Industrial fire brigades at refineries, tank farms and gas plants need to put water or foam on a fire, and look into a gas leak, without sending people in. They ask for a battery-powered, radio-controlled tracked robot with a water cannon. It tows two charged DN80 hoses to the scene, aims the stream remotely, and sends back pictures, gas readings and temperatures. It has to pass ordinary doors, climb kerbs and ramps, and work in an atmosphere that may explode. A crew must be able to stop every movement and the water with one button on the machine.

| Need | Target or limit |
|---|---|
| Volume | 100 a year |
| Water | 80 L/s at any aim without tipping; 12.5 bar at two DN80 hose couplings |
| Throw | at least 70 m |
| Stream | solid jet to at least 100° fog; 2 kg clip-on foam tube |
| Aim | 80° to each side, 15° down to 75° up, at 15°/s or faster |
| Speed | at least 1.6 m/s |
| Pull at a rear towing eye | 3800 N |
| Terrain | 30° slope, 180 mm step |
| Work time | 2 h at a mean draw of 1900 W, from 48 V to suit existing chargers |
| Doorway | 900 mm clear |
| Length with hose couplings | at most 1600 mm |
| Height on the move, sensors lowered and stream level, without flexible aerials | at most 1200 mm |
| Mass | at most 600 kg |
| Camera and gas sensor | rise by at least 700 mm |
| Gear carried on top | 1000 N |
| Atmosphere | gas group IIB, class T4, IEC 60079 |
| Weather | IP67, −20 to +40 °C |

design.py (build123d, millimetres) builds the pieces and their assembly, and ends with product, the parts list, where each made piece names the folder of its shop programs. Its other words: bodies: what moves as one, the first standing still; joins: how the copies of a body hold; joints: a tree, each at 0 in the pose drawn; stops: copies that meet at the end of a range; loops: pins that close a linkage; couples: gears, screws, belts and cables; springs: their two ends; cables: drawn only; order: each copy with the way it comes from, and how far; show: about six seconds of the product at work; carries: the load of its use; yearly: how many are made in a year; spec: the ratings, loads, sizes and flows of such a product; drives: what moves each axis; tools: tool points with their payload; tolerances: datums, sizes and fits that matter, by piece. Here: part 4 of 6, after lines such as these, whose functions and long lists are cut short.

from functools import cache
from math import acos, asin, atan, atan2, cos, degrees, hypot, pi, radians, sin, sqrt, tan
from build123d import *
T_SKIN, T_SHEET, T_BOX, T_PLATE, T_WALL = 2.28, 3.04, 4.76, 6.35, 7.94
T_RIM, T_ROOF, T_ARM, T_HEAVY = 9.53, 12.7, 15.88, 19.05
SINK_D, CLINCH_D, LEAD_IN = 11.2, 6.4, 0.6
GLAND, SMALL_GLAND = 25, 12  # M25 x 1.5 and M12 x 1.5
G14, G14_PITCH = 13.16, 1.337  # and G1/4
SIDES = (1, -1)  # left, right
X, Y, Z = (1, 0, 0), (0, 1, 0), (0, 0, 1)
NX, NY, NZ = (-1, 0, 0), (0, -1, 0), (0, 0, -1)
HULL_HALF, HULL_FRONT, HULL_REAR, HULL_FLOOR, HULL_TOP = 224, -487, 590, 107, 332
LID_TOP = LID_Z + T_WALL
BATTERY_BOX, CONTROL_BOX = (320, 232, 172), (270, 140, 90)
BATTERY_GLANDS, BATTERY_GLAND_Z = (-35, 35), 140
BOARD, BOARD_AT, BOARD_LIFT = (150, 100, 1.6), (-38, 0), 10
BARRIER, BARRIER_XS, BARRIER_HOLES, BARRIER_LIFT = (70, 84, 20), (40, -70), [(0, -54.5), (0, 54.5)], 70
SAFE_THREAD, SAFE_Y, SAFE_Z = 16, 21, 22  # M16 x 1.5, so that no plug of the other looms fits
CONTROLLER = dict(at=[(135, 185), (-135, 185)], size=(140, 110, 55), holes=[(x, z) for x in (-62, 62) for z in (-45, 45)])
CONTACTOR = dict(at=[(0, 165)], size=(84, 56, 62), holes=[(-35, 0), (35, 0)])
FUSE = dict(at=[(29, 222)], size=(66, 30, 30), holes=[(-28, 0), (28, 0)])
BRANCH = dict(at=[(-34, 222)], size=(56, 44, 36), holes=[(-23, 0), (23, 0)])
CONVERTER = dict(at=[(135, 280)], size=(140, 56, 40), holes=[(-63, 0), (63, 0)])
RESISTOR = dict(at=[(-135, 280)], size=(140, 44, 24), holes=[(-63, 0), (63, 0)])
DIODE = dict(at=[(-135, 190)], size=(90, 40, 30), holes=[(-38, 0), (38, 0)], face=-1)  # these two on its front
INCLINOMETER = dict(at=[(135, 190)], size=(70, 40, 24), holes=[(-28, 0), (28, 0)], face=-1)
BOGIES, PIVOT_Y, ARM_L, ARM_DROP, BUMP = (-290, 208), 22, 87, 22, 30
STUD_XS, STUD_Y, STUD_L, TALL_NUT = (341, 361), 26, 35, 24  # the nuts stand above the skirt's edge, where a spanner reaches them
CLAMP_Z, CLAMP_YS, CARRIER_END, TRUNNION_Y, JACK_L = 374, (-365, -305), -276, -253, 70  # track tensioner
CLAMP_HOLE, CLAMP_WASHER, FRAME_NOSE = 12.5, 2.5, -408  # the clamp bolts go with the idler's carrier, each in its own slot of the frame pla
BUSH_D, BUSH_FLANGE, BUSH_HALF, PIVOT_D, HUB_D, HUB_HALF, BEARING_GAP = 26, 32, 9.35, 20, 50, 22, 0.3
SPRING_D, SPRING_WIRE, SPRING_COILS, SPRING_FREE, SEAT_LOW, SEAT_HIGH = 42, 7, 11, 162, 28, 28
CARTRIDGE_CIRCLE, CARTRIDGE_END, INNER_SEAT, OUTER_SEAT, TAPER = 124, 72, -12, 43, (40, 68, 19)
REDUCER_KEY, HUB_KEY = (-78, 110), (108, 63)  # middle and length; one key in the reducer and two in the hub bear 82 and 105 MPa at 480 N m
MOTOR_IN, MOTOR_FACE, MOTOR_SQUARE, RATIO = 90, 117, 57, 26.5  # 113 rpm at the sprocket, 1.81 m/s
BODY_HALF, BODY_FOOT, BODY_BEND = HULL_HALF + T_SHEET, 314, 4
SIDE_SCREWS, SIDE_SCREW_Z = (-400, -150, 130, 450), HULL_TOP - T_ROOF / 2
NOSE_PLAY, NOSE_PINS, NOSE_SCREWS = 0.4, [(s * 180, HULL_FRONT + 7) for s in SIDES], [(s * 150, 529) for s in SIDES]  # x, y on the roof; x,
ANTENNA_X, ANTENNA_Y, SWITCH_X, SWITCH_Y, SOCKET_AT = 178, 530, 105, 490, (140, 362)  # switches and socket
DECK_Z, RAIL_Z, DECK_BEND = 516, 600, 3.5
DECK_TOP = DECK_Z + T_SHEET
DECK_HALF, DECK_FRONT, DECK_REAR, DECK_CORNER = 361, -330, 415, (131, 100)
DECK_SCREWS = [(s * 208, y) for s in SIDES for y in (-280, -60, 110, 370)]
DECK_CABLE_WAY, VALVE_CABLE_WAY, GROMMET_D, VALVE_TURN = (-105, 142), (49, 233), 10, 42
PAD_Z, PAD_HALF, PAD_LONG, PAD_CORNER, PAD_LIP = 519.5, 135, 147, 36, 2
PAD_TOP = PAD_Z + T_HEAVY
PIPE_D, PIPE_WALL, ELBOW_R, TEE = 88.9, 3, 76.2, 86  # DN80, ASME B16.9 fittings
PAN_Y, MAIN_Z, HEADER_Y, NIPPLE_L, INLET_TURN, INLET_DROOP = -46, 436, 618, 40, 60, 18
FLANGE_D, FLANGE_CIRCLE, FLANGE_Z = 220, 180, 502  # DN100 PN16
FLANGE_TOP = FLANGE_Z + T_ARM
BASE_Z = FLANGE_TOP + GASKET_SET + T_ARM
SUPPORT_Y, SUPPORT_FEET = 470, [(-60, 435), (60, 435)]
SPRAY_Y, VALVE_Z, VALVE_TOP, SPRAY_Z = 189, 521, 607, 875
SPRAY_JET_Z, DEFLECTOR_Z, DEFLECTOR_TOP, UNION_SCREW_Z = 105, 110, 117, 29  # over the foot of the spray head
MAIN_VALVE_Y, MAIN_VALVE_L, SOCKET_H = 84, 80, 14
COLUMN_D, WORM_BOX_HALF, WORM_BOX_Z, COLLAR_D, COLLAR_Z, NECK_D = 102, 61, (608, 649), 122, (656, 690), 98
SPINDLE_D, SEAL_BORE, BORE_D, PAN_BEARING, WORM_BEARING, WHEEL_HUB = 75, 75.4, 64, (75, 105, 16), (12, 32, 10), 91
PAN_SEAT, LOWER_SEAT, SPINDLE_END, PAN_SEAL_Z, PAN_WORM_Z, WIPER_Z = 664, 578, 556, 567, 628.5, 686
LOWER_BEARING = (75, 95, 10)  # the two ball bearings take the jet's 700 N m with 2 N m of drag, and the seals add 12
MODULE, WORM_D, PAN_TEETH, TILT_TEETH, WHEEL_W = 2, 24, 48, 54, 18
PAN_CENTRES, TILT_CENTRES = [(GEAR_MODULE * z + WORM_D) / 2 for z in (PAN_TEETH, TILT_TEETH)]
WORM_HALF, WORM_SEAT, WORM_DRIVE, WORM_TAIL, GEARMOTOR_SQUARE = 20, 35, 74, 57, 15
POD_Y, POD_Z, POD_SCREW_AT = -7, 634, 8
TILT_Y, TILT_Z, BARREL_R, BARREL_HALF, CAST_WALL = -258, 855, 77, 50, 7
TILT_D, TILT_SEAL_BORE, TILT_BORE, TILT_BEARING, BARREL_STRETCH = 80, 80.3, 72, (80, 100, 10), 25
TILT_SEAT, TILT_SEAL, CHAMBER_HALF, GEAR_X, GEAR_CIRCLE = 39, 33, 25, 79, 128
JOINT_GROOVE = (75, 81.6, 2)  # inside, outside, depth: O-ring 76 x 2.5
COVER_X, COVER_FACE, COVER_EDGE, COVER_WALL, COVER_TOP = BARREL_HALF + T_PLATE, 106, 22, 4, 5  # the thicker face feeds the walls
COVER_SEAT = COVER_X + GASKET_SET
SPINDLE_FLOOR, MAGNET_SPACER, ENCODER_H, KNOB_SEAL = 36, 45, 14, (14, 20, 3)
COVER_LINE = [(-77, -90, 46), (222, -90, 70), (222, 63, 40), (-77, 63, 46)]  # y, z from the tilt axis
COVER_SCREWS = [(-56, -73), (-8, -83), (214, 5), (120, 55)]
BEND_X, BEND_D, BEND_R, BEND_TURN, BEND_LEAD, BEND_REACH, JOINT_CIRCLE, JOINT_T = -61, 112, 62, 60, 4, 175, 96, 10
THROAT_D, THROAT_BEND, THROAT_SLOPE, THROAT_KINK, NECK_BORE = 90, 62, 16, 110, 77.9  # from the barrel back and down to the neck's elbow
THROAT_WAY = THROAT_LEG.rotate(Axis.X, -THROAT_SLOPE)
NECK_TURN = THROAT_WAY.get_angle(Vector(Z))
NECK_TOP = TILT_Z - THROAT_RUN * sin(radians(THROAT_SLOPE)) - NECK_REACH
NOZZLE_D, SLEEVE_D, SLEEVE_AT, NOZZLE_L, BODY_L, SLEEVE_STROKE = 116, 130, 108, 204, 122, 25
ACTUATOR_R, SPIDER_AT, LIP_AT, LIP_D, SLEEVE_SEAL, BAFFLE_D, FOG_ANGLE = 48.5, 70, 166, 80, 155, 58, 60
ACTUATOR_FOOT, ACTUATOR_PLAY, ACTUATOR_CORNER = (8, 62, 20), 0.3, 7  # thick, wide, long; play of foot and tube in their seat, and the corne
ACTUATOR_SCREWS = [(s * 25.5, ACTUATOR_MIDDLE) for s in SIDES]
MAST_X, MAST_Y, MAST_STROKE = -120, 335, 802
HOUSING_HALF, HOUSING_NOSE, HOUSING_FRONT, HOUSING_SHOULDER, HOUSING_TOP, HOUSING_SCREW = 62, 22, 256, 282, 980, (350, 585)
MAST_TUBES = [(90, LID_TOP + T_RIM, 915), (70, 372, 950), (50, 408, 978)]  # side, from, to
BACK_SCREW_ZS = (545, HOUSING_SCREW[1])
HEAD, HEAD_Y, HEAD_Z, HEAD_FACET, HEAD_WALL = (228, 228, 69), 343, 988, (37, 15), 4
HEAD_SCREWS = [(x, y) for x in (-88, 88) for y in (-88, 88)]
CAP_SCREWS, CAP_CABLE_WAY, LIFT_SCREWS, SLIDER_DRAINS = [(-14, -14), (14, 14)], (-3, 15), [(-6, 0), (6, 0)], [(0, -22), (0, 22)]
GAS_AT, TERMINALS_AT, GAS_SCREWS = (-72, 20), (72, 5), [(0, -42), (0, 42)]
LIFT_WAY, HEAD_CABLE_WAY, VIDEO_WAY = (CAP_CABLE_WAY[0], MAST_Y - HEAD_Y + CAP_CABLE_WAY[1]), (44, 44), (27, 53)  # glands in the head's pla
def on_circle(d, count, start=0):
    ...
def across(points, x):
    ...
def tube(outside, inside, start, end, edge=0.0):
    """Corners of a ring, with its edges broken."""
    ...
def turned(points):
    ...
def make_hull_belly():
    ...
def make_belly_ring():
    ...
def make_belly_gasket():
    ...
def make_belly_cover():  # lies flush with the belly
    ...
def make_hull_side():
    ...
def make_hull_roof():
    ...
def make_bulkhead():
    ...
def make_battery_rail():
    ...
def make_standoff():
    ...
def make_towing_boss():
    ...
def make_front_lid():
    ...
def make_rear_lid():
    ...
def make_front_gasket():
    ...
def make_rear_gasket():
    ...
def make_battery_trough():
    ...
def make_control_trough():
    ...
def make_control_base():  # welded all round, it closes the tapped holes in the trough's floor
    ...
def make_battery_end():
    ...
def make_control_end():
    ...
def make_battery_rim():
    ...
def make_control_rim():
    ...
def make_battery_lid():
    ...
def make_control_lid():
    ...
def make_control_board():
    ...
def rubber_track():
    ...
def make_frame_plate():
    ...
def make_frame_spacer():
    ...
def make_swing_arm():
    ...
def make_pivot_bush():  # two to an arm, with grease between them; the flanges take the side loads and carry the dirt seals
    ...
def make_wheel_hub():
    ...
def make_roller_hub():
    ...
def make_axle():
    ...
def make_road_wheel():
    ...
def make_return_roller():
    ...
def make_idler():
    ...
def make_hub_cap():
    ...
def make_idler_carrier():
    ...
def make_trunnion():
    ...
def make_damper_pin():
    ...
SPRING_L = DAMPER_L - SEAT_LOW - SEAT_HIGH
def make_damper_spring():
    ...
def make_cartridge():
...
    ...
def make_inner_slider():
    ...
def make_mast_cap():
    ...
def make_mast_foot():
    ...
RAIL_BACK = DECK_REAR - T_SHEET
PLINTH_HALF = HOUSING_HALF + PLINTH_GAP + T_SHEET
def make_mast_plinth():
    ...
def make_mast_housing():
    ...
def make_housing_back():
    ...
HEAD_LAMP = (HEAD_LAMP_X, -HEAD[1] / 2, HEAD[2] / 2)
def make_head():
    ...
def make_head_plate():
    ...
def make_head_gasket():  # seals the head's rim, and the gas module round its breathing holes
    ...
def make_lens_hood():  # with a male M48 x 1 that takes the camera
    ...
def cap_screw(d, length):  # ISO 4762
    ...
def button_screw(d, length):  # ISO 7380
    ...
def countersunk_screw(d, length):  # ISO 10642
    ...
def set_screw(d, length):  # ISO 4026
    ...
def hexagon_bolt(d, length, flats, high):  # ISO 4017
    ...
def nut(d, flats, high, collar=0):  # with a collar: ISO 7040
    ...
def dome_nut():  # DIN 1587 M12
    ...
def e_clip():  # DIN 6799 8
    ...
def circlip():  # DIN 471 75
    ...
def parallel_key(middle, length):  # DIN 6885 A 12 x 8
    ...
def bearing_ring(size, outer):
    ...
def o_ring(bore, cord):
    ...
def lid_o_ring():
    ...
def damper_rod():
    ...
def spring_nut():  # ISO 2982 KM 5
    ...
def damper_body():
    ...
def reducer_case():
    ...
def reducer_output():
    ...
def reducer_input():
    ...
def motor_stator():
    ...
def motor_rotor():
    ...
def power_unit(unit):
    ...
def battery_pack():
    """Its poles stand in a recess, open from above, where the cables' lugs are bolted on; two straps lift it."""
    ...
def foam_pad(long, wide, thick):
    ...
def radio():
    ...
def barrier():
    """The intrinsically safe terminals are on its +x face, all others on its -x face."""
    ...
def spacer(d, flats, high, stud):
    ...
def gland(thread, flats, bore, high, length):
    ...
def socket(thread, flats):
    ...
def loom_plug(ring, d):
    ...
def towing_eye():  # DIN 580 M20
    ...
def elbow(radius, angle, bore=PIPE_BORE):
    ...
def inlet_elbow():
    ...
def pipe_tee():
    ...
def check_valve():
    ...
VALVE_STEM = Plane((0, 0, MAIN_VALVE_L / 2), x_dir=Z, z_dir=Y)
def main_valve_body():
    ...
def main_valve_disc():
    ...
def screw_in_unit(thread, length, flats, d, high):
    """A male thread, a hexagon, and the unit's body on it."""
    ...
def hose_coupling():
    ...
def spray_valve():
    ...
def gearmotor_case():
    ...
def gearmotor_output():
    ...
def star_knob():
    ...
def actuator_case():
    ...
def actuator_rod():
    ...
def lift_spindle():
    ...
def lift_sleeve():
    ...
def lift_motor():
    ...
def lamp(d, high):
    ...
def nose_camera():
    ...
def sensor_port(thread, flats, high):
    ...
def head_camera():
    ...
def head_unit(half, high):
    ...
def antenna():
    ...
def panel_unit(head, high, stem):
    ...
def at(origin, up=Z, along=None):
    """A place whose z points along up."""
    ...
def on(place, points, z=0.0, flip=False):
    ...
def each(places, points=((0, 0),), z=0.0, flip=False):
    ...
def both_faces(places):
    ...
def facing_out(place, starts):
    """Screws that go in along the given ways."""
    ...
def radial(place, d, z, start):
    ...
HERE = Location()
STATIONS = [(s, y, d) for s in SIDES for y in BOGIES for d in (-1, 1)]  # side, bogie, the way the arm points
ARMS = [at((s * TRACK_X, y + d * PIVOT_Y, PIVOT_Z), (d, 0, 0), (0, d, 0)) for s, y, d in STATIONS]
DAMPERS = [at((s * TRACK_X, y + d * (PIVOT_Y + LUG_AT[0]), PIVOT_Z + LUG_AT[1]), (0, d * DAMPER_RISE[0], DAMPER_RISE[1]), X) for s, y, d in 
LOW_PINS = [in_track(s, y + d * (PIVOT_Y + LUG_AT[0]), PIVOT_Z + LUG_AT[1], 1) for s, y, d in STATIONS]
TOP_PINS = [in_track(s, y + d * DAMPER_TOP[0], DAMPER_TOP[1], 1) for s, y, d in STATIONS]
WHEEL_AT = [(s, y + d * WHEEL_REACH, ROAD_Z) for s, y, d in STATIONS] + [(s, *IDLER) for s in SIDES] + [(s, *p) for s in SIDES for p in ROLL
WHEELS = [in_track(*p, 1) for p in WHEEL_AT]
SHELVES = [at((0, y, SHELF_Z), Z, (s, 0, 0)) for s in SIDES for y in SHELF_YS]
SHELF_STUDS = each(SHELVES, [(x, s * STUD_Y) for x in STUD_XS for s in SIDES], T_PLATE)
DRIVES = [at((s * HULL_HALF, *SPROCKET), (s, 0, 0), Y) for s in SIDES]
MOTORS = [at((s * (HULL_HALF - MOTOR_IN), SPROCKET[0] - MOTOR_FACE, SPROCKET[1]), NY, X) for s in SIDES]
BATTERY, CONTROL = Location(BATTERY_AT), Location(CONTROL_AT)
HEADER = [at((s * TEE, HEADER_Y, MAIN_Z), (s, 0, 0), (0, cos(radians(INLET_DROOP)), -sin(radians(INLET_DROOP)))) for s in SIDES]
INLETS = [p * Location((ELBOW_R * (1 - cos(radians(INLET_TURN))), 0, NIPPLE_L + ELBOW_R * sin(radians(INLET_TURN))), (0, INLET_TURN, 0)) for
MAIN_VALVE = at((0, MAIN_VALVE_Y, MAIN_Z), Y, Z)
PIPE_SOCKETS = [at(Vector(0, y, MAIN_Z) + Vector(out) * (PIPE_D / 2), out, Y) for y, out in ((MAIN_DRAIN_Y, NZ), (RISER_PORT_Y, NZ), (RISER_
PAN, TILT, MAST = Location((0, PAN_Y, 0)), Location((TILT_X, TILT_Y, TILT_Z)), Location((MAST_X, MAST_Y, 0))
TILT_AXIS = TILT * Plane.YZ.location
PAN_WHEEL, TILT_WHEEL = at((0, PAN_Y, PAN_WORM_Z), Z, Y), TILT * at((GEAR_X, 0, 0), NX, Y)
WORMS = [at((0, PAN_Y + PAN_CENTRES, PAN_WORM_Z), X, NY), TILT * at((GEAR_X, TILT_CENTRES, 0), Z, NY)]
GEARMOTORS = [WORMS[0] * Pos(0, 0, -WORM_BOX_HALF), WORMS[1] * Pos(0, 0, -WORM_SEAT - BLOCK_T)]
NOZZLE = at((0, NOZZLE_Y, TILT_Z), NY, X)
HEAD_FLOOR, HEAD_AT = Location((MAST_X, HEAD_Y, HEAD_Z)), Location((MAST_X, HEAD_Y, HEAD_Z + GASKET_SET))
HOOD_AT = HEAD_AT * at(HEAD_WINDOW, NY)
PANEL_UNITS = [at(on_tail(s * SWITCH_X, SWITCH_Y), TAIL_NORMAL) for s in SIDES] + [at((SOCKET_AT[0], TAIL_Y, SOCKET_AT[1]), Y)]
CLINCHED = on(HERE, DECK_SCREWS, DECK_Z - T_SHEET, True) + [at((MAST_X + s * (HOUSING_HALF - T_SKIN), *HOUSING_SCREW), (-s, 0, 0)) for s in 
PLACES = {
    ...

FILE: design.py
    "Shelf stud": SHELF_STUDS,
    "Skirt washer": each(SHELF_STUDS, z=T_PLATE),
    "Skirt nut, thread lock": each(SHELF_STUDS, z=T_PLATE + 1.6),
    "Nose": [HERE],
    "Left side": [HERE],
    "Right side": [HERE],
    "Tail": [HERE],
    "Side screw, thread lock": [at((s * BODY_HALF, y, SIDE_SCREW_Z), (s, 0, 0)) for s in SIDES for y in SIDE_SCREWS],
    "Deck": [HERE],
    "Grommet": on(HERE, [DECK_CABLE_WAY], DECK_Z),
    "Deck screw, thread lock": on(HERE, DECK_SCREWS, DECK_TOP),
    "Clinch nut": CLINCHED,
    "Nose pin": on(HERE, NOSE_PINS, HULL_TOP - 8),
    "Nose screw, thread lock": [at((x, DECK_FRONT + T_SHEET, z), Y) for x, z in NOSE_SCREWS],
    "Monitor pad": [PAN * Pos(0, 0, PAD_Z)],
    "Headlamp": [at(p, NY) for p in LAMPS],
    "Nose camera": [at(PORTS[1], NY)],
    "Obstacle sensor": [at(PORTS[0], NY, X)],
    "Infrared thermometer": [at(PORTS[2], NY, X)],
    "Antenna": [Pos(*on_tail(s * ANTENNA_X, ANTENNA_Y)) for s in SIDES],
    "Antenna nut": each([at(on_tail(s * ANTENNA_X, ANTENNA_Y), TAIL_NORMAL) for s in SIDES], z=-T_SHEET, flip=True),
    "Stop button": PANEL_UNITS[:1],
    "Key switch": PANEL_UNITS[1:2],
    "Charging socket": PANEL_UNITS[2:],
    "Panel nut": each(PANEL_UNITS, z=-T_SHEET, flip=True),
    "Pedestal": [PAN],
    "Riser flange": [PAN * Pos(0, 0, FLANGE_Z)],
    "Riser elbow": [at((0, RISER_START, MAIN_Z), NY, Z)],
    "Riser pipe": [at((0, RISER_START, MAIN_Z), Y, Z)],
    "Main valve body": [MAIN_VALVE],
    "Main valve disc": [MAIN_VALVE],
    "Water main": [at((0, MAIN_START, MAIN_Z), Y, Z)],
    "Pipe socket": PIPE_SOCKETS,
    "Drain valve": each(PIPE_SOCKETS[:2], z=SOCKET_H),
    "Pressure transmitter": each(PIPE_SOCKETS[2:], z=SOCKET_H),
    "Pipe support": [Pos(0, SUPPORT_Y, LID_TOP)],
    "Inlet tee": [Pos(0, HEADER_Y, MAIN_Z)],
    "Inlet nipple": HEADER,
    "Check valve": INLETS,
    "Inlet elbow": each(HEADER, z=NIPPLE_L),
    "Inlet spigot": INLETS,
    "Hose coupling": INLETS,
    "Spray stub": [Pos(0, SPRAY_Y, STUB_Z)],
    "Spray valve": [Location((0, SPRAY_Y, VALVE_Z), VALVE_TURN)],
    "Spray tube": [Pos(0, SPRAY_Y, VALVE_TOP - 14)],
    "Spray head": [Pos(0, SPRAY_Y, SPRAY_Z)],
    "Spray deflector": [Pos(0, SPRAY_Y, SPRAY_Z)],
    "Union screw, thread lock": [at((x, SPRAY_Y + y, SPRAY_Z + UNION_SCREW_Z), (x, y, 0)) for x, y in on_circle(54, 4, 45)],
    "Flange gasket": [PAN * Pos(0, 0, FLANGE_TOP)],
    "Flange stud": on(PAN, on_circle(FLANGE_CIRCLE, 8), FLANGE_Z + 52),
    "Flange washer": on(PAN, on_circle(FLANGE_CIRCLE, 8), PAD_TOP),
    "Cap nut": on(PAN, on_circle(FLANGE_CIRCLE, 8), PAD_TOP + 2.5),
    "Monitor flange": [PAN * Pos(0, 0, BASE_Z - T_ARM)],
    "Monitor base": [PAN],
    "Lower pan bearing outer": [PAN * Pos(0, 0, LOWER_SEAT)],
    "Lower pan bearing inner": [PAN * Pos(0, 0, LOWER_SEAT)],
    "Pan bearing outer": [PAN * Pos(0, 0, PAN_SEAT)],
    "Pan bearing inner": [PAN * Pos(0, 0, PAN_SEAT)],
    "Pan lock ring": [PAN],
    "Pan spindle": [PAN],
    "Pan O-ring": [PAN * Pos(0, 0, PAN_SEAL_Z)],
    "Pan wiper": [PAN * Pos(0, 0, WIPER_Z)],
    "Pan circlip": [PAN * Pos(0, 0, PAN_RING_Z - 2.5)],
    "Tilt O-ring": [TILT_AXIS * Pos(0, 0, s * TILT_SEAL) for s in SIDES] + [TILT * end.offset(-JOINT_GROOVE[2] / 2).location for end in BEND_ENDS] + [NOZZLE * Pos(0, 0, 1.65)],
    "Pan wheel": [PAN_WHEEL],
    "Tilt wheel": [TILT_WHEEL],
    "Wheel set screw, thread lock": radial(PAN, WHEEL_HUB, PAN_SCREW_Z, PAN_SCREW_ANGLE) + radial(TILT_AXIS, WHEEL_HUB, TILT_SCREW_X, TILT_SCREW_ANGLE),
    "Worm": WORMS,
    "Worm bearing outer": each(both_faces(WORMS), z=WORM_SEAT),
    "Worm bearing inner": each(both_faces(WORMS), z=WORM_SEAT),
    "Worm spacer": [GEARMOTORS[0]],
    "Gearmotor case": GEARMOTORS,
    "Gearmotor output": GEARMOTORS,
    "Gearmotor screw, thread lock": on(GEARMOTORS[0], [(u, u) for u in (-GEARMOTOR_SQUARE, GEARMOTOR_SQUARE)], -22, True) + on(GEARMOTORS[1], [(s * GEARMOTOR_SQUARE, GEARMOTOR_SQUARE) for s in SIDES], -22, True),
    "Encoder pod": [at((WORM_BOX_HALF, POD_Y, POD_Z), X, Y)],
    "Pan encoder": [WORMS[0] * Pos(0, 0, WORM_BOX_HALF + 2)],
    "Pod set screw, thread lock": [at(Vector(WORM_BOX_HALF - POD_SCREW_AT, PAN_Y + PAN_CENTRES, PAN_WORM_Z) + Vector(out) * 21, out) for out in (Y, NZ)],
    "Encoder magnet": [WORMS[0] * Pos(0, 0, WORM_TAIL), TILT_AXIS * Pos(0, 0, SPINDLE_FLOOR + MAGNET_SPACER)],
    "Neck elbow": [at((0, PAN_Y, NECK_TOP), Z, (THROAT_WAY.X, THROAT_WAY.Y, 0))],
    "Turret": [TILT * Rotation(-THROAT_SLOPE, 0, 0)],
    "Tilt bearing outer": each(both_faces([TILT_AXIS]), z=TILT_SEAT),
    "Tilt bearing inner": each(both_faces([TILT_AXIS]), z=TILT_SEAT),
    "Tilt spindle": [TILT_AXIS],
    "Outlet bend": [TILT],
    "Joint screw, thread lock": on(TILT_AXIS, on_circle(JOINT_CIRCLE, 8, 22.5), BEND_X + JOINT_T) + on(NOZZLE, on_circle(JOINT_CIRCLE, 8, 22.5)),
    "Gear plate": [TILT_AXIS * Pos(0, 0, BARREL_HALF)],
    "Gear plate screw, thread lock": on(TILT_AXIS, GEAR_SCREWS, COVER_X),
    "Worm block": [TILT * at((GEAR_X, TILT_CENTRES, s * WORM_SEAT), (0, 0, s), X) for s in SIDES],
    "Block screw, thread lock": on(TILT_AXIS, BLOCK_SCREWS, BARREL_HALF, True),
    "Cover gasket": [TILT_AXIS * Pos(0, 0, COVER_X)],
    "Tilt cover": [TILT_AXIS * Pos(0, 0, COVER_SEAT)],
    "Tilt encoder": [TILT_AXIS * Pos(0, 0, COVER_FACE - COVER_TOP - ENCODER_H)],
    "Magnet spacer": [TILT_AXIS * Pos(0, 0, SPINDLE_FLOOR)],
    "Cover screw, thread lock": on(TILT_AXIS, COVER_SCREWS, BARREL_HALF, True),
    "Knob seal": [WORMS[1] * Pos(0, 0, COVER_LINE[-1][1] - COVER_WALL)],
    "Knob": [WORMS[1] * Pos(0, 0, WORM_TAIL - 8)],
    "Knob screw, thread lock": [WORMS[1] * Pos(0, 0, WORM_TAIL + 18)],
    "Outlet spigot": [NOZZLE],
    "Nozzle body": [NOZZLE],
    "Nozzle sleeve": [NOZZLE],
    "Sleeve O-ring": [NOZZLE * Pos(0, 0, SLEEVE_SEAL)],
    "Spider": [NOZZLE * Pos(0, 0, SPIDER_AT)],
    "Baffle": [NOZZLE],
    "Baffle nut": on(NOZZLE, [(0, 0)], SPIDER_AT - T_ROOF, True),
    "Sleeve actuator case": on(NOZZLE, [(-ACTUATOR_R, 0)]),
    "Sleeve actuator rod": on(NOZZLE, [(-ACTUATOR_R, 0)]),
    "Actuator screw, thread lock": [NOZZLE * at(p, NX) for p in across(ACTUATOR_SCREWS, -ACTUATOR_R - ACTUATOR_FOOT[0])],
    "Sleeve set screw, thread lock": [NOZZLE * at((-ACTUATOR_R - 12.5, 0, SLEEVE_PIN), NX)],
    "Mast foot": [MAST * Pos(0, 0, LID_TOP)],
    "Fixed tube": [MAST * Pos(0, 0, MAST_TUBES[0][1])],
    "Middle tube": [MAST * Pos(0, 0, MAST_TUBES[1][1])],
    "Inner tube": [MAST * Pos(0, 0, MAST_TUBES[2][1])],
    "Lower guide": [MAST * Pos(0, 0, MAST_TUBES[0][2])],
    "Upper guide": [MAST * Pos(0, 0, MAST_TUBES[1][2])],
    "Middle slider": [MAST * Pos(0, 0, MAST_TUBES[1][1])],
    "Inner slider": [MAST * Pos(0, 0, MAST_TUBES[2][1])],
    "Mast cap": [MAST * Pos(0, 0, MAST_TUBES[2][2])],
    "Guide screw, thread lock": facing_out(MAST, [p for side, start, end in MAST_TUBES for p in guide_screws(side, end - 12)] + [p for side, start, end in MAST_TUBES[1:] for p in guide_screws(side, start + 10)]),
    "Lift spindle": [MAST],
    "Lift sleeve": [MAST],
    "Lift motor": [MAST],
    "Lift screw, thread lock": [MAST * Pos(0, 0, HEAD_Z - T_BOX - 9)],
    "Spindle screw, thread lock": on(MAST, LIFT_SCREWS, LID_TOP, True),
    "Mast plinth": [Pos(MAST_X, 0, 0)],
    "Mast housing": [Pos(MAST_X, 0, 0)],
    "Housing back": [Pos(MAST_X, RAIL_BACK, 0)],
    "Housing screw, thread lock": [at((MAST_X + s * PLINTH_HALF, *HOUSING_SCREW), (s, 0, 0)) for s in SIDES] + [at((MAST_X, DECK_REAR, z), Y) for z in BACK_SCREW_ZS],
    "Head plate": [HEAD_FLOOR * Pos(0, 0, -T_BOX)],
    "Head gasket": [HEAD_FLOOR],
    "Head plate screw, thread lock": on(MAST, CAP_SCREWS, HEAD_Z),
    "Head": [HEAD_AT],
    "Head screw, thread lock": on(HEAD_FLOOR, HEAD_SCREWS, -T_BOX, True),
    "Lens hood": [HOOD_AT],
    "Camera window": [HOOD_AT * Pos(0, 0, 4)],
    "Head camera": [HOOD_AT],
    "Head lamp": [HEAD_AT * at(HEAD_LAMP, NY)],
    "Gas module": on(HEAD_AT, [GAS_AT]),
    "Head terminals": on(HEAD_AT, [TERMINALS_AT]),
    "Small grommet": on(HERE, [VALVE_CABLE_WAY], DECK_TOP),
    "Small gland": (on(TILT_AXIS, [GEAR_CABLE_WAY], BARREL_HALF, True) + on(HEAD_FLOOR, [LIFT_WAY]) + on(HEAD_FLOOR, [HEAD_CABLE_WAY, VIDEO_WAY], -T_BOX, True)
                    + [BATTERY * at((0, BATTERY_BOX[1] / 2, BATTERY_GLAND_Z), Y)] + on(TILT_AXIS, [ENCODER_CABLE_WAY], BARREL_HALF, True)),
    "Head unit screw, thread lock": each(on(HEAD_AT, [GAS_AT, TERMINALS_AT]), GAS_SCREWS, 4),
}


def copies(piece, name):
    return [place * piece for place in PLACES[name]]


if __name__ == "__main__":
    assembly = Compound(children=[
        *copies(make_hull_belly(), "Hull belly"),  # Hull belly
        *copies(make_belly_ring(), "Belly ring"),  # Belly ring
        *copies(make_belly_gasket(), "Belly gasket"),  # Belly gasket
        *copies(make_belly_cover(), "Belly cover"),  # Belly cover
        *copies(countersunk_screw(5, 12), "Belly screw, thread lock"),  # Belly screw, thread lock
        *copies(make_hull_side(), "Hull side"),  # Hull side
        *copies(make_hull_roof(), "Hull roof"),  # Hull roof
        *copies(make_bulkhead(), "Bulkhead"),  # Bulkhead
        *copies(make_battery_rail(), "Battery rail"),  # Battery rail
        *copies(make_standoff(), "Standoff"),  # Standoff
        *copies(make_towing_boss(), "Towing boss"),  # Towing boss
        *copies(towing_eye(), "Towing eye"),  # Towing eye
        *copies(make_front_gasket(), "Front gasket"),  # Front gasket
        *copies(make_rear_gasket(), "Rear gasket"),  # Rear gasket
        *copies(make_front_lid(), "Front lid"),  # Front lid
        *copies(make_rear_lid(), "Rear lid"),  # Rear lid
        *copies(turned(tube(14, 8.7, 0, 1)), "Lid washer"),  # Lid washer
        *copies(cap_screw(8, 20), "Lid screw, thread lock"),  # Lid screw, thread lock
        *copies(turned(tube(8, 0, 0, 20)), "Weld stud"),  # Weld stud
        *copies(nut(8, 13, 6.8, 2.4), "Stud nut"),  # Stud nut
        *copies(make_battery_trough(), "Battery trough"),  # Battery trough
        *copies(make_battery_end(), "Battery end"),  # Battery end
        *copies(make_battery_rim(), "Battery rim"),  # Battery rim
        *copies(make_battery_lid(), "Battery lid"),  # Battery lid
        *copies(cap_screw(6, 20), "Battery lid screw, thread lock"),  # Battery lid screw, thread lock
        *copies(make_control_trough(), "Control trough"),  # Control trough
        *copies(make_control_end(), "Control end"),  # Control end
        *copies(make_control_rim(), "Control rim"),  # Control rim
        *copies(make_control_lid(), "Control lid"),  # Control lid
        *copies(cap_screw(6, 20), "Control lid screw, thread lock"),  # Control lid screw, thread lock
        *copies(button_screw(8, 30), "Battery foot screw, thread lock"),  # Battery foot screw, thread lock
        *copies(make_control_base(), "Control base"),  # Control base
        *copies(lid_o_ring(), "Control O-ring"),  # Control O-ring
        *copies(battery_pack(), "Battery pack"),  # Battery pack
        *copies(foam_pad(200, 100, 6), "Battery pad"),  # Battery pad
        *copies(foam_pad(150, 60, 3), "Battery buffer"),  # Battery buffer
        *copies(gland(GLAND, 30, 10.2, 24, 9), "Cable gland"),  # Cable gland
        *copies(socket(GLAND, 30), "Loom socket"),  # Loom socket
        *copies(loom_plug(GLAND - 1, 30), "Loom plug"),  # Loom plug
        *copies(socket(SAFE_THREAD, 19), "Sensor socket"),  # Sensor socket
        *copies(loom_plug(SAFE_THREAD - 1, 20), "Sensor plug"),  # Sensor plug
        *copies(screw_in_unit(SMALL_GLAND, 8, 17, 12, 26), "Fill valve"),  # Fill valve
        *copies(screw_in_unit(SMALL_GLAND, 8, 19, 18, 28), "Relief valve"),  # Relief valve
        *copies(screw_in_unit(SMALL_GLAND, 8, 24, 40, 48), "Pressure switch"),  # Pressure switch
        *copies(make_control_board(), "Control board"),  # Control board
        *copies(spacer(3, 5.5, BOARD_LIFT, 4), "Board spacer"),  # Board spacer

        *copies(cap_screw(3, 6), "Board screw, thread lock"),  # Board screw, thread lock
        *copies(radio(), "Radio"),  # Radio
        *copies(cap_screw(4, 8), "Radio screw, thread lock"),  # Radio screw, thread lock
        *copies(barrier(), "Safety barrier"),  # Safety barrier
        *copies(spacer(4, 6, BARRIER_LIFT, 4), "Barrier spacer"),  # Barrier spacer
        *copies(cap_screw(4, 10), "Barrier screw, thread lock"),  # Barrier screw, thread lock
        *copies(power_unit(CONTROLLER), "Motor controller"),  # Motor controller
        *copies(power_unit(CONTACTOR), "Contactor"),  # Contactor
        *copies(power_unit(FUSE), "Main fuse"),  # Main fuse
        *copies(power_unit(BRANCH), "Branch fuses"),  # Branch fuses
        *copies(power_unit(CONVERTER), "Converter"),  # Converter
        *copies(power_unit(RESISTOR), "Brake resistor"),  # Brake resistor
        *copies(power_unit(DIODE), "Charge diode"),  # Charge diode
        *copies(power_unit(INCLINOMETER), "Inclinometer"),  # Inclinometer
        *copies(cap_screw(5, 10), "Bulkhead screw, thread lock"),  # Bulkhead screw, thread lock
        *copies(reducer_case(), "Reducer case"),  # Reducer case
        *copies(reducer_output(), "Reducer output"),  # Reducer output
        *copies(reducer_input(), "Reducer input"),  # Reducer input
        *copies(motor_stator(), "Motor stator"),  # Motor stator
        *copies(motor_rotor(), "Motor rotor"),  # Motor rotor
        *copies(cap_screw(8, 25), "Motor screw, thread lock"),  # Motor screw, thread lock
        *copies(make_cartridge(), "Cartridge"),  # Cartridge
        *copies(turned(tube(16, 10.7, 0, 1.5)), "Cartridge washer"),  # Cartridge washer
        *copies(cap_screw(10, 35), "Cartridge screw, thread lock"),  # Cartridge screw, thread lock
        *copies(o_ring(145, 3), "Cartridge O-ring"),  # Cartridge O-ring
        *copies(make_bearing_spacer(), "Bearing spacer"),  # Bearing spacer
        *copies(bearing_ring(TAPER, True), "Drive bearing outer"),  # Drive bearing outer
        *copies(bearing_ring(TAPER, False), "Drive bearing inner"),  # Drive bearing inner
        *copies(turned(tube(68, 48, 0, 7)), "Shaft seal"),  # Shaft seal
        *copies(make_drive_shaft(), "Drive shaft"),  # Drive shaft
        *copies(parallel_key(*REDUCER_KEY), "Key"),  # Key
        *copies(parallel_key(*HUB_KEY), "Hub key"),  # Hub key
        *copies(make_sprocket_hub(), "Sprocket hub"),  # Sprocket hub
        *copies(make_sprocket(), "Sprocket"),  # Sprocket
        *copies(cap_screw(10, 30), "Sprocket screw, thread lock"),  # Sprocket screw, thread lock
        *copies(make_end_washer(), "End washer"),  # End washer
        *copies(hexagon_bolt(12, 25, 18, 7.5), "Shaft screw, thread lock"),  # Shaft screw, thread lock
        *copies(rubber_track(), "Track"),  # Track
        *copies(make_frame_plate(), "Frame plate"),  # Frame plate
        *copies(make_frame_spacer(), "Frame spacer"),  # Frame spacer
        *copies(cap_screw(12, 55), "Pivot bolt"),  # Pivot bolt
        *copies(cap_screw(12, 55), "Frame bolt, thread lock"),  # Frame bolt, thread lock
        *copies(cap_screw(12, 55), "Tie bolt"),  # Tie bolt
        *copies(nut(12, 18, 10.8, 3.6), "Frame nut"),  # Frame nut
        *copies(make_swing_arm(), "Swing arm"),  # Swing arm
        *copies(make_pivot_bush(), "Pivot bush"),  # Pivot bush
        *copies(o_ring(BUSH_FLANGE, 2), "Pivot seal"),  # Pivot seal
        *copies(make_wheel_hub(), "Wheel hub"),  # Wheel hub
        *copies(make_roller_hub(), "Roller hub"),  # Roller hub
        *copies(bearing_ring((20, 42, 12), True), "Wheel bearing outer"),  # Wheel bearing outer
        *copies(bearing_ring((20, 42, 12), False), "Wheel bearing inner"),  # Wheel bearing inner
        *copies(make_axle(), "Axle"),  # Axle
        *copies(make_road_wheel(), "Road wheel"),  # Road wheel
        *copies(make_idler(), "Idler"),  # Idler
        *copies(make_return_roller(), "Return roller"),  # Return roller
        *copies(cap_screw(8, 20), "Axle screw, thread lock"),  # Axle screw, thread lock
        *copies(make_hub_cap(), "Hub cap"),  # Hub cap
        *copies(button_screw(5, 16), "Cap screw, thread lock"),  # Cap screw, thread lock
        *copies(damper_body(), "Damper body"),  # Damper body
        *copies(spring_nut(), "Spring nut"),  # Spring nut
        *copies(damper_rod(), "Damper rod"),  # Damper rod
        *copies(make_damper_spring(), "Damper spring"),  # Damper spring
        *copies(make_damper_pin(), "Damper pin"),  # Damper pin
        *copies(e_clip(), "Pin clip"),  # Pin clip
        *copies(make_idler_carrier(), "Idler carrier"),  # Idler carrier
        *copies(turned(tube(24, 13, 0, CLAMP_WASHER)), "Clamp washer"),  # Clamp washer
        *copies(cap_screw(12, 60), "Clamp bolt"),  # Clamp bolt
        *copies(nut(12, 18, 10.8, 3.6), "Clamp nut"),  # Clamp nut
        *copies(make_trunnion(), "Trunnion"),  # Trunnion
        *copies(hexagon_bolt(10, JACK_L, 16, 6.4), "Jack screw, thread lock"),  # Jack screw, thread lock
        *copies(make_left_skirt(), "Left skirt"),  # Left skirt
        *copies(make_right_skirt(), "Right skirt"),  # Right skirt
        *copies(make_left_carrier(), "Left carrier"),  # Left carrier
        *copies(make_right_carrier(), "Right carrier"),  # Right carrier
        *copies(make_skirt_shelf(), "Skirt shelf"),  # Skirt shelf
        *copies(turned(tube(8, 0, 0, STUD_L)), "Shelf stud"),  # Shelf stud
        *copies(turned(tube(16, 8.4, 0, 1.6)), "Skirt washer"),  # Skirt washer
        *copies(nut(8, 13, TALL_NUT), "Skirt nut, thread lock"),  # Skirt nut, thread lock
        *copies(make_nose(), "Nose"),  # Nose
        *copies(make_left_side(), "Left side"),  # Left side
        *copies(make_right_side(), "Right side"),  # Right side
        *copies(make_tail(), "Tail"),  # Tail
        *copies(button_screw(6, 12), "Side screw, thread lock"),  # Side screw, thread lock
        *copies(make_deck(), "Deck"),  # Deck
        *copies(turned([(26, -3), (31, -3), (34, 0), (32, 0), (32, T_SHEET), (38, T_SHEET), (38, T_SHEET + 3), (26, T_SHEET + 3)]), "Grommet"),  # Grommet
        *copies(button_screw(5, 10), "Deck screw, thread lock"),  # Deck screw, thread lock
        *copies(turned([(5, -0.9), (CLINCH_D, -0.9), (CLINCH_D, 0), (8.7, 0), (8.7, 2), (5, 2)]), "Clinch nut"),  # Clinch nut
        *copies(turned(tube(5, 0, 0, 16, 0.5)), "Nose pin"),  # Nose pin
        *copies(button_screw(6, 12), "Nose screw, thread lock"),  # Nose screw, thread lock
        *copies(make_monitor_pad(), "Monitor pad"),  # Monitor pad
        *copies(lamp(48, 3), "Headlamp"),  # Headlamp
        *copies(nose_camera(), "Nose camera"),  # Nose camera
        *copies(sensor_port(24, 42, 14), "Obstacle sensor"),  # Obstacle sensor
        *copies(sensor_port(16, 27, 14), "Infrared thermometer"),  # Infrared thermometer
        *copies(antenna(), "Antenna"),  # Antenna
        *copies(nut(16, 22, 5), "Antenna nut"),  # Antenna nut
        *copies(panel_unit(40, 32, 22), "Stop button"),  # Stop button
        *copies(panel_unit(28, 22, 26), "Key switch"),  # Key switch
        *copies(panel_unit(32, 24, 28), "Charging socket"),  # Charging socket
        *copies(nut(22, 27, 5), "Panel nut"),  # Panel nut
        *copies(make_pedestal(), "Pedestal"),  # Pedestal
        *copies(make_riser_flange(), "Riser flange"),  # Riser flange
        *copies(elbow(ELBOW_R, 90), "Riser elbow"),  # Riser elbow
        *copies(make_riser_pipe(), "Riser pipe"),  # Riser pipe
        *copies(main_valve_body(), "Main valve body"),  # Main valve body
        *copies(main_valve_disc(), "Main valve disc"),  # Main valve disc
        *copies(make_water_main(), "Water main"),  # Water main
        *copies(make_pipe_socket(), "Pipe socket"),  # Pipe socket
        *copies(screw_in_unit(G14, 11, 19, 16, 18), "Drain valve"),  # Drain valve
        *copies(screw_in_unit(G14, 11, 22, 22, 70), "Pressure transmitter"),  # Pressure transmitter
        *copies(make_pipe_support(), "Pipe support"),  # Pipe support
        *copies(pipe_tee(), "Inlet tee"),  # Inlet tee
        *copies(make_inlet_nipple(), "Inlet nipple"),  # Inlet nipple
        *copies(check_valve(), "Check valve"),  # Check valve
        *copies(inlet_elbow(), "Inlet elbow"),  # Inlet elbow
        *copies(make_inlet_spigot(), "Inlet spigot"),  # Inlet spigot
        *copies(hose_coupling(), "Hose coupling"),  # Hose coupling
        *copies(make_spray_stub(), "Spray stub"),  # Spray stub
        *copies(spray_valve(), "Spray valve"),  # Spray valve
        *copies(make_spray_tube(), "Spray tube"),  # Spray tube
        *copies(make_spray_head(), "Spray head"),  # Spray head
        *copies(make_spray_deflector(), "Spray deflector"),  # Spray deflector
        *copies(button_screw(4, 6), "Union screw, thread lock"),  # Union screw, thread lock
        *copies(make_flange_gasket(), "Flange gasket"),  # Flange gasket
        *copies(turned(tube(12, 0, -50, 0, 0.6)), "Flange stud"),  # Flange stud
        *copies(turned(tube(24, 13, 0, 2.5)), "Flange washer"),  # Flange washer
        *copies(dome_nut(), "Cap nut"),  # Cap nut
        *copies(make_monitor_flange(), "Monitor flange"),  # Monitor flange
        *copies(make_monitor_base(), "Monitor base"),  # Monitor base
        *copies(bearing_ring(LOWER_BEARING, True), "Lower pan bearing outer"),  # Lower pan bearing outer
        *copies(bearing_ring(LOWER_BEARING, False), "Lower pan bearing inner"),  # Lower pan bearing inner
        *copies(bearing_ring(PAN_BEARING, True), "Pan bearing outer"),  # Pan bearing outer
        *copies(bearing_ring(PAN_BEARING, False), "Pan bearing inner"),  # Pan bearing inner
        *copies(make_pan_lock_ring(), "Pan lock ring"),  # Pan lock ring
        *copies(make_pan_spindle(), "Pan spindle"),  # Pan spindle
        *copies(o_ring(70, 3), "Pan O-ring"),  # Pan O-ring
        *copies(o_ring(80, 2.5), "Pan wiper"),  # Pan wiper
        *copies(circlip(), "Pan circlip"),  # Pan circlip
        *copies(o_ring(76, 2.5), "Tilt O-ring"),  # Tilt O-ring
        *copies(make_pan_wheel(), "Pan wheel"),  # Pan wheel
        *copies(make_tilt_wheel(), "Tilt wheel"),  # Tilt wheel
        *copies(set_screw(8, 10), "Wheel set screw, thread lock"),  # Wheel set screw, thread lock
        *copies(make_worm(), "Worm"),  # Worm
        *copies(bearing_ring(WORM_BEARING, True), "Worm bearing outer"),  # Worm bearing outer
        *copies(bearing_ring(WORM_BEARING, False), "Worm bearing inner"),  # Worm bearing inner
        *copies(make_worm_spacer(), "Worm spacer"),  # Worm spacer
        *copies(gearmotor_case(), "Gearmotor case"),  # Gearmotor case
        *copies(gearmotor_output(), "Gearmotor output"),  # Gearmotor output
        *copies(cap_screw(4, 30), "Gearmotor screw, thread lock"),  # Gearmotor screw, thread lock
        *copies(make_encoder_pod(), "Encoder pod"),  # Encoder pod
        *copies(turned(tube(22, 0, 0, ENCODER_H, 0.5)), "Pan encoder"),  # Pan encoder
        *copies(set_screw(5, 8), "Pod set screw, thread lock"),  # Pod set screw, thread lock
        *copies(turned([(0, -6), (4, -6), (4, 0), (10, 0), (10, 4.5), (0, 4.5)]), "Encoder magnet"),  # Encoder magnet
        *copies(elbow(ELBOW_R, NECK_TURN, NECK_BORE), "Neck elbow"),  # Neck elbow
        *copies(make_turret(), "Turret"),  # Turret
        *copies(bearing_ring(TILT_BEARING, True), "Tilt bearing outer"),  # Tilt bearing outer
        *copies(bearing_ring(TILT_BEARING, False), "Tilt bearing inner"),  # Tilt bearing inner
        *copies(make_tilt_spindle(), "Tilt spindle"),  # Tilt spindle
        *copies(make_outlet_bend(), "Outlet bend"),  # Outlet bend
        *copies(countersunk_screw(5, 16), "Joint screw, thread lock"),  # Joint screw, thread lock
        *copies(make_gear_plate(), "Gear plate"),  # Gear plate
        *copies(cap_screw(5, 16), "Gear plate screw, thread lock"),  # Gear plate screw, thread lock
        *copies(make_worm_block(), "Worm block"),  # Worm block
        *copies(countersunk_screw(5, 12), "Block screw, thread lock"),  # Block screw, thread lock
        *copies(make_cover_gasket(), "Cover gasket"),  # Cover gasket
        *copies(make_tilt_cover(), "Tilt cover"),  # Tilt cover
        *copies(turned(tube(22, 0, 0, ENCODER_H, 0.5)), "Tilt encoder"),  # Tilt encoder
        *copies(spacer(4, 7, MAGNET_SPACER, 6), "Magnet spacer"),  # Magnet spacer
        *copies(cap_screw(4, 16), "Cover screw, thread lock"),  # Cover screw, thread lock
        *copies(turned(tube(KNOB_SEAL[1] + 0.4, KNOB_SEAL[0], 0, KNOB_SEAL[2])), "Knob seal"),  # Knob seal
        *copies(star_knob(), "Knob"),  # Knob
        *copies(cap_screw(4, 25), "Knob screw, thread lock"),  # Knob screw, thread lock
        *copies(make_outlet_spigot(), "Outlet spigot"),  # Outlet spigot
        *copies(make_nozzle_body(), "Nozzle body"),  # Nozzle body
        *copies(make_nozzle_sleeve(), "Nozzle sleeve"),  # Nozzle sleeve
        *copies(o_ring(75, 3), "Sleeve O-ring"),  # Sleeve O-ring
        *copies(make_spider(), "Spider"),  # Spider
        *copies(make_baffle(), "Baffle"),  # Baffle
        *copies(nut(10, 16, 8.4, 3), "Baffle nut"),  # Baffle nut
        *copies(actuator_case(), "Sleeve actuator case"),  # Sleeve actuator case
        *copies(actuator_rod(), "Sleeve actuator rod"),  # Sleeve actuator rod
        *copies(cap_screw(4, 16), "Actuator screw, thread lock"),  # Actuator screw, thread lock
        *copies(set_screw(4, 16), "Sleeve set screw, thread lock"),  # Sleeve set screw, thread lock
        *copies(make_mast_foot(), "Mast foot"),  # Mast foot
        *copies(make_fixed_tube(), "Fixed tube"),  # Fixed tube
        *copies(make_middle_tube(), "Middle tube"),  # Middle tube
        *copies(make_inner_tube(), "Inner tube"),  # Inner tube
        *copies(make_lower_guide(), "Lower guide"),  # Lower guide
        *copies(make_upper_guide(), "Upper guide"),  # Upper guide
        *copies(make_middle_slider(), "Middle slider"),  # Middle slider
        *copies(make_inner_slider(), "Inner slider"),  # Inner slider
        *copies(make_mast_cap(), "Mast cap"),  # Mast cap
        *copies(button_screw(3, 8), "Guide screw, thread lock"),  # Guide screw, thread lock
        *copies(lift_spindle(), "Lift spindle"),  # Lift spindle
        *copies(lift_sleeve(), "Lift sleeve"),  # Lift sleeve
        *copies(lift_motor(), "Lift motor"),  # Lift motor
        *copies(cap_screw(8, 30), "Lift screw, thread lock"),  # Lift screw, thread lock
        *copies(countersunk_screw(5, 16), "Spindle screw, thread lock"),  # Spindle screw, thread lock
        *copies(make_mast_plinth(), "Mast plinth"),  # Mast plinth
        *copies(make_mast_housing(), "Mast housing"),  # Mast housing
        *copies(make_housing_back(), "Housing back"),  # Housing back
        *copies(button_screw(5, 8), "Housing screw, thread lock"),  # Housing screw, thread lock
        *copies(make_head_plate(), "Head plate"),  # Head plate
        *copies(make_head_gasket(), "Head gasket"),  # Head gasket
        *copies(button_screw(6, 16), "Head plate screw, thread lock"),  # Head plate screw, thread lock
        *copies(make_head(), "Head"),  # Head
        *copies(cap_screw(5, 16), "Head screw, thread lock"),  # Head screw, thread lock
        *copies(make_lens_hood(), "Lens hood"),  # Lens hood
        *copies(turned(tube(53.8, 0, 0, 3)), "Camera window"),  # Camera window
        *copies(head_camera(), "Head camera"),  # Head camera
        *copies(lamp(33, 1.5), "Head lamp"),  # Head lamp
        *copies(head_unit(26, 46), "Gas module"),  # Gas module
        *copies(head_unit(12, 20), "Head terminals"),  # Head terminals
        *copies(turned([(6.5, -7), (9, -7), (GROMMET_D + 0.2, -6.4), (GROMMET_D + 0.2, 0), (14, 0), (14, 2), (6.5, 2)]), "Small grommet"),  # Small grommet
        *copies(gland(SMALL_GLAND, 15, 6.2, 15, 8), "Small gland"),  # Small gland
        *copies(cap_screw(4, 10), "Head unit screw, thread lock"),  # Head unit screw, thread lock
    ])


# ---- The product

STEEL, STRONG_STEEL, SHAFT_STEEL, CASE_STEEL, STAINLESS = "mild steel S235", "structural steel S355", "steel C45", "case-hardening steel 16MnCr5", "stainless steel 304"
ALUMINIUM, SHEET_ALUMINIUM, TUBE_ALUMINIUM, CAST_ALUMINIUM = "aluminium 6061-T6", "aluminium 5052-H32", "aluminium 6063-T6", "aluminium A356"
BRONZE, ACETAL, POLYCARBONATE, RUBBER = "phosphor bronze", "acetal (POM)", "PC V0 static-dissipative", "rubber NBR"
DARK, BLACK, MATT, GREY, PALE = "#454547 paint", "#141415 paint", "#2c2c2e paint", "#77787a paint", "#cfcfd1 paint"
ORANGE, RED, GLOSS = "#e2480f paint", "#b81f2a paint", "#121214 paint"
BUTTERFLY = "three-piece butterfly valve DN80 PN16 with weld ends, 304, and flameproof spring-return positioning actuator 24 V 40 W, 40 N m, CAN"
LIFT = "flameproof two-stage telescopic lead screw actuator IP67, stainless, 24 V 60 W, 802 stroke, 500 N, self-locking, with encoder and end switches"
ACTUATOR = "flameproof linear actuator Ex d IIB T4, IP68, 24 V 6 W, with its 30 mm motor housing beside the lead screw, 25 stroke, 200 N, with potentiometer and cable gland"
SAFE = "intrinsically safe Ex ib IIB T4"
ENCODER = f"{SAFE} magnetic multi-turn absolute encoder 22 mm, potted, 12 V 0.3 W, CAN"


def made(folder, material, finish, threads=None):
    return {"folder": folder, "material": material, "finish": finish, **({"threads": threads} if threads else {})}


def bought(what, finish=None, material=None, grams=None, threads=None):
    return {key: value for key, value in dict(bought=what, finish=finish, material=material, grams=grams, threads=threads).items() if value}


def every(*names):
    return [f"{name}-{k + 1}" for name in names for k in range(len(PLACES[name]))]


def share(k, of, *names):
    """The k-th of so many equal shares of these pieces' copies."""
    return [copy for name in names for copy in every(name)[len(PLACES[name]) * k // of:len(PLACES[name]) * (k + 1) // of]]


def one(name, k=0):
    return f"{name}-{k + 1}"


def spot(place, point=(0, 0, 0)):
    return [round(v, 3) for v in (place * Location(point)).position]


def way(place, direction=Z):
    return [round(v, 6) for v in (place * Location(direction)).position - place.position]


def put(copies, side=None, travel=30, **words):
    step = {"put": [copies] if isinstance(copies, str) else copies, **words}
    return {**step, "from": list(side), "travel": travel} if side else step


def group(name, *steps):
    return {"group": name, "steps": list(steps)}


def put_each(name, numbers, travel=30, direction=Z):
    """Copies that each come along their own axis."""
    return [put(one(name, k), way(PLACES[name][k], direction), travel) for k in numbers]


SIDE_NAMES = ("left", "right")
WHEEL_NAMES = ([f"{side} road wheel {k + 1}" for side in SIDE_NAMES for k in range(4)] + [f"{side} idler" for side in SIDE_NAMES]
               + [f"{side} return roller {k + 1}" for side in SIDE_NAMES for k in range(2)])
STATION_NAMES = [f"{side} %s {k + 1}" for side in SIDE_NAMES for k in range(4)]
DISC_NAMES, HUB_NAMES = every("Road wheel", "Idler", "Return roller"), every("Wheel hub", "Roller hub")
BEARING = ("Wheel bearing outer", "Wheel bearing inner")

bodies, joints, joins, stops, loops, couples, springs, drives = {"hull": ["Hull belly-1"]}, [], [], [], [], [], [], []


def joint(name, kind, parent, copies, where, axis, **words):
    bodies[name] = copies
    joints.append({"name": name, "type": kind, "on": parent, "moves": name, "at": list(where), "axis": list(axis), **words})


def join(how, first, *others):
    joins.extend([first, other, how] for other in others)


# Tracks
for k, side in enumerate(SIDE_NAMES):
    joint(f"{side} track", "hinge", "hull", share(k, 2, "Drive shaft", "Reducer output", "Drive bearing inner", "Bearing spacer", "Key", "Hub key", "Sprocket hub", "Sprocket", "Sprocket screw, thread lock", "End washer", "Shaft screw, thread lock"), spot(DRIVES[k]), X)
    joint(f"{side} motor", "hinge", "hull", share(k, 2, "Motor rotor", "Reducer input"), spot(MOTORS[k]), Y)
    couples.append({"follows": f"{side} motor", "drive": f"{side} track", "ratio": RATIO * SIDES[k], "between": share(k, 2, "Reducer input", "Reducer output"), "unit": True})
    drives.append({"joint": f"{side} track", "by": share(k, 2, "Motor stator", "Motor rotor"), "rated": 240, "peak": 480, "speed": 678, "brake": True})
    join("press", one("Cartridge", k), *share(k, 2, "Drive bearing outer", "Shaft seal"))
    join("press", one("Drive shaft", k), *share(k, 2, "Drive bearing inner", "Key", "Hub key"))
    join("press", one("Idler carrier", k), one("Wheel hub", 8 + k))
    join("weld", one("Hull side", k), "Hull belly-1", "Hull roof-1", "Bulkhead-1", *share(k, 2, "Standoff"))  # MAG, dressed flush under the orange sides
    join("weld", one("Frame plate", 3 * k), *share(k, 2, "Skirt shelf"))
    join("glue", f"{side.title()} skirt-1", f"{side.title()} carrier-1")  # beads of elastic, conductive polyurethane on unpainted faces, which earth the shell and let it grow with heat
for k in range(len(SHELVES)):
    join("weld", one("Skirt shelf", k), *share(k, len(SHELVES), "Shelf stud"))

# Suspension
for k, (name, (s, y, d)) in enumerate(zip(STATION_NAMES, STATIONS)):
    arm, damper, rod = name % "swing arm", name % "damper", name % "damper rod"
    joint(arm, "hinge", "hull", [one(n, k) for n in ("Swing arm", "Wheel hub", "Damper pin", "Pin clip")] + share(k, 8, "Pivot bush", "Pivot seal") + share(k, 14, BEARING[0]), spot(ARMS[k]), (d, 0, 0), range=[0, BUMP])
    joint(damper, "hinge", "hull", [one(n, k) for n in ("Damper body", "Spring nut", "Damper spring")], spot(TOP_PINS[k]), X)
    joint(rod, "slide", damper, [one("Damper rod", k)], spot(DAMPERS[k], (0, 0, 90)), way(DAMPERS[k]))
    loops.append({"between": [rod, arm], "at": spot(LOW_PINS[k]), "axis": X})
    stops.append({"joint": arm, "at": BUMP, "between": [one("Damper rod", k), one("Damper body", k)]})  # the rebound stop is inside the damper
    springs.append({"copy": one("Damper spring", k), "from": [rod, spot(DAMPERS[k], (0, 0, SEAT_LOW))], "to": [damper, spot(DAMPERS[k], (0, 0, SEAT_LOW + SPRING_L))]})
    join("press", one("Swing arm", k), *share(k, 8, "Pivot bush"), one("Wheel hub", k))
for k in range(16):
    join("snap", one("Damper pin", k), one("Pin clip", k))
for k, name in enumerate(WHEEL_NAMES):
    side = WHEEL_AT[k][0] < 0
    joint(name, "hinge", STATION_NAMES[k] % "swing arm" if k < 8 else "hull", DISC_NAMES[2 * k:2 * k + 2] + share(k, 14, "Axle", BEARING[1], "Axle screw, thread lock", "Hub cap", "Cap screw, thread lock"), spot(WHEELS[k]), X)
    couples.append({"follows": name, "drive": f"{SIDE_NAMES[side]} track", "between": [DISC_NAMES[2 * k], one("Sprocket", side)], "belt": one("Track", side)})
    join("press", HUB_NAMES[k], *share(k, 14, BEARING[0]))
    join("press", one("Axle", k), *share(k, 14, BEARING[1]))

# Monitor
joint("pan", "hinge", "hull", every("Pan spindle", "Pan bearing inner", "Lower pan bearing inner", "Pan wiper", "Pan wheel", "Neck elbow", "Turret", "Tilt bearing outer", "Gear plate", "Gear plate screw, thread lock", "Worm block", "Block screw, thread lock", "Tilt cover", "Cover screw, thread lock")
      + every("Cover gasket", "Knob seal", "Tilt encoder") + ["Pan O-ring-1", "Pan circlip-1", "Small gland-1", "Small gland-6"] + share(0, 2, "Wheel set screw, thread lock") + share(1, 2, "Worm bearing outer", "Gearmotor case", "Gearmotor screw, thread lock"), (0, PAN_Y, PAN_SEAT), Z, range=[-90, 90])
joint("tilt", "hinge", "pan", every("Tilt spindle", "Tilt bearing inner", "Tilt wheel", "Outlet bend", "Joint screw, thread lock", "Outlet spigot", "Nozzle body", "Sleeve O-ring", "Spider", "Baffle", "Baffle nut", "Sleeve actuator case", "Actuator screw, thread lock", "Magnet spacer")
      + every("Tilt O-ring") + share(1, 2, "Wheel set screw, thread lock", "Encoder magnet"), spot(TILT), NX, range=[-18, 90])
joint("sleeve", "slide", "tilt", every("Nozzle sleeve", "Sleeve actuator rod", "Sleeve set screw, thread lock"), spot(NOZZLE, (0, 0, BODY_L)), Y, range=[0, SLEEVE_STROKE])
joint("pan worm", "hinge", "hull", share(0, 2, "Worm", "Worm bearing inner", "Gearmotor output", "Encoder magnet"), spot(WORMS[0]), X)
joint("tilt worm", "hinge", "pan", share(1, 2, "Worm", "Worm bearing inner", "Gearmotor output") + every("Knob", "Knob screw, thread lock"), spot(WORMS[1]), Z)
WORM_EFFICIENCY = 0.4  # self-locking; the gearmotor gives 2.9 N m rated, and 3.5 at its bridge's current limit
for k, (name, teeth) in enumerate((("pan", PAN_TEETH), ("tilt", TILT_TEETH))):
    couples.append({"follows": f"{name} worm", "drive": name, "ratio": teeth, "between": [one("Worm", k), f"{name.title()} wheel-1"]})
    drives.append({"joint": name, "by": share(k, 2, "Gearmotor case", "Gearmotor output"), "rated": int(2.9 * teeth * WORM_EFFICIENCY), "peak": int(3.5 * teeth * WORM_EFFICIENCY), "speed": 18})
    join("press", one("Worm", k), *share(k, 2, "Worm bearing inner"))
drives.append({"joint": "sleeve", "by": every("Sleeve actuator case", "Sleeve actuator rod"), "rated": 200, "peak": 300, "speed": 5})
joint("main valve", "hinge", "hull", every("Main valve disc"), spot(MAIN_VALVE, VALVE_STEM.origin), X, range=[0, 90])
drives.append({"joint": "main valve", "by": every("Main valve body", "Main valve disc"), "rated": 40, "peak": 60, "speed": 30})
join("press", "Monitor base-1", "Lower pan bearing outer-1")
join("glue", "Monitor base-1", "Monitor flange-1")  # anaerobic sealant locks and seals their thread, and those of couplings, spray line, glands, lamps and sensors
join("snap", "Pan spindle-1", "Pan circlip-1")
join("press", "Pan spindle-1", "Pan bearing inner-1")
join("glue", "Pan spindle-1", "Lower pan bearing inner-1")  # a sliding fit with medium-strength retainer, so that the ring finds its own height
join("press", "Turret-1", *every("Tilt bearing outer"))
join("press", "Tilt spindle-1", *every("Tilt bearing inner"))
join("press", "Monitor base-1", *share(0, 2, "Worm bearing outer"))
for k in range(2):
    join("press", one("Worm block", k), one("Worm bearing outer", 2 + k))
join("weld", "Neck elbow-1", "Pan spindle-1", "Turret-1")  # TIG butt welds with purge
join("glue", "Encoder pod-1", "Pan encoder-1")  # potted
join("glue", "Tilt cover-1", "Tilt encoder-1")
join("press", "Tilt cover-1", "Knob seal-1")

# Mast
joint("mast", "slide", "hull", every("Middle tube", "Upper guide", "Middle slider", "Lift sleeve") + share(1, 5, "Guide screw, thread lock") + share(3, 5, "Guide screw, thread lock"), (MAST_X, MAST_Y, 900), Z, range=[0, MAST_STROKE / 2])
joint("mast top", "slide", "mast", every("Inner tube", "Inner slider", "Mast cap", "Lift motor", "Lift screw, thread lock", "Head plate", "Head gasket", "Head plate screw, thread lock", "Head", "Head screw, thread lock", "Lens hood", "Camera window", "Head camera",
                                         "Head lamp", "Gas module", "Head terminals", "Head unit screw, thread lock") + every("Small gland")[1:4] + share(2, 5, "Guide screw, thread lock") + share(4, 5, "Guide screw, thread lock"), (MAST_X, MAST_Y, 940), Z, range=[0, MAST_STROKE / 2])
drives.append({"joint": "mast", "by": ["Lift spindle-1", "Lift sleeve-1"], "rated": 500, "peak": 700, "speed": 12.5})
drives.append({"joint": "mast top", "by": ["Lift sleeve-1", "Lift motor-1"], "rated": 500, "peak": 700, "speed": 12.5})  # one motor runs both stages together
join("glue", "Lens hood-1", "Camera window-1")
join("glue", "Battery pack-1", *every("Battery pad", "Battery buffer"))  # self-adhesive
join("press", "Hull roof-1", *every("Nose pin"))
for sheet, nuts in (("Left side-1", slice(0, 4)), ("Right side-1", slice(4, 8)), ("Mast housing-1", slice(8, 10))):
    join("press", sheet, *every("Clinch nut")[nuts])
join("press", "Deck-1", "Small grommet-1")

# Weldments: MAG on steel, TIG on aluminium and stainless, drawn arc for the studs
join("weld", "Hull belly-1", "Hull roof-1", "Bulkhead-1", "Belly ring-1", "Towing boss-1", *every("Battery rail"))  # the ring is welded from inside only, which leaves the cover's seat clean
for box in ("Battery", "Control"):
    join("weld", f"{box} trough-1", f"{box} rim-1", *every(f"{box} end"))
    join("weld", f"{box} rim-1", *every(f"{box} end"))
join("weld", "Control base-1", "Control trough-1", *every("Control end"))
STUDS, STUD_NUTS = [[every(name)[a:b] for a, b in ((0, 6), (6, 10), (10, 12), (12, 16))] for name in ("Weld stud", "Stud nut")]  # pedestal, control box, pipe support, mast
for plate, studs in zip(("Hull roof-1", "Front lid-1", "Rear lid-1", "Rear lid-1"), STUDS):
    join("weld", plate, *studs)
join("weld", "Tail-1", "Left side-1", "Right side-1")
join("weld", "Riser flange-1", "Pedestal-1", "Riser elbow-1")
join("weld", "Riser pipe-1", "Riser elbow-1", "Main valve body-1", "Pipe socket-2", "Pipe socket-3")
join("weld", "Water main-1", "Main valve body-1", "Inlet tee-1", "Pipe support-1", "Spray stub-1", "Pipe socket-1")
for k in range(2):
    join("weld", one("Inlet nipple", k), "Inlet tee-1", one("Inlet elbow", k))
    join("weld", one("Inlet elbow", k), one("Inlet spigot", k))
join("weld", "Deck-1", "Mast plinth-1")
join("weld", "Mast housing-1", "Housing back-1")
join("weld", "Mast foot-1", "Fixed tube-1")


def axle_steps(k):
    """Two bearings and the axle go into a hub."""
    return [put(share(2 * k, 28, *BEARING), X), put(one("Axle", k), NX, 90), put(share(2 * k + 1, 28, *BEARING), NX, 45)]


def disc_steps(k):
    out = NX if k % 2 else X
    return [put(DISC_NAMES[k], out, 50), put(one("Axle screw, thread lock", k), out, 40), put(one("Hub cap", k), out, 15), put(share(k, 28, "Cap screw, thread lock"), out, 20)]


def pin_steps(k):
    return [put(one("Damper pin", k), X, 50), put(one("Pin clip", k), NY, 16)]
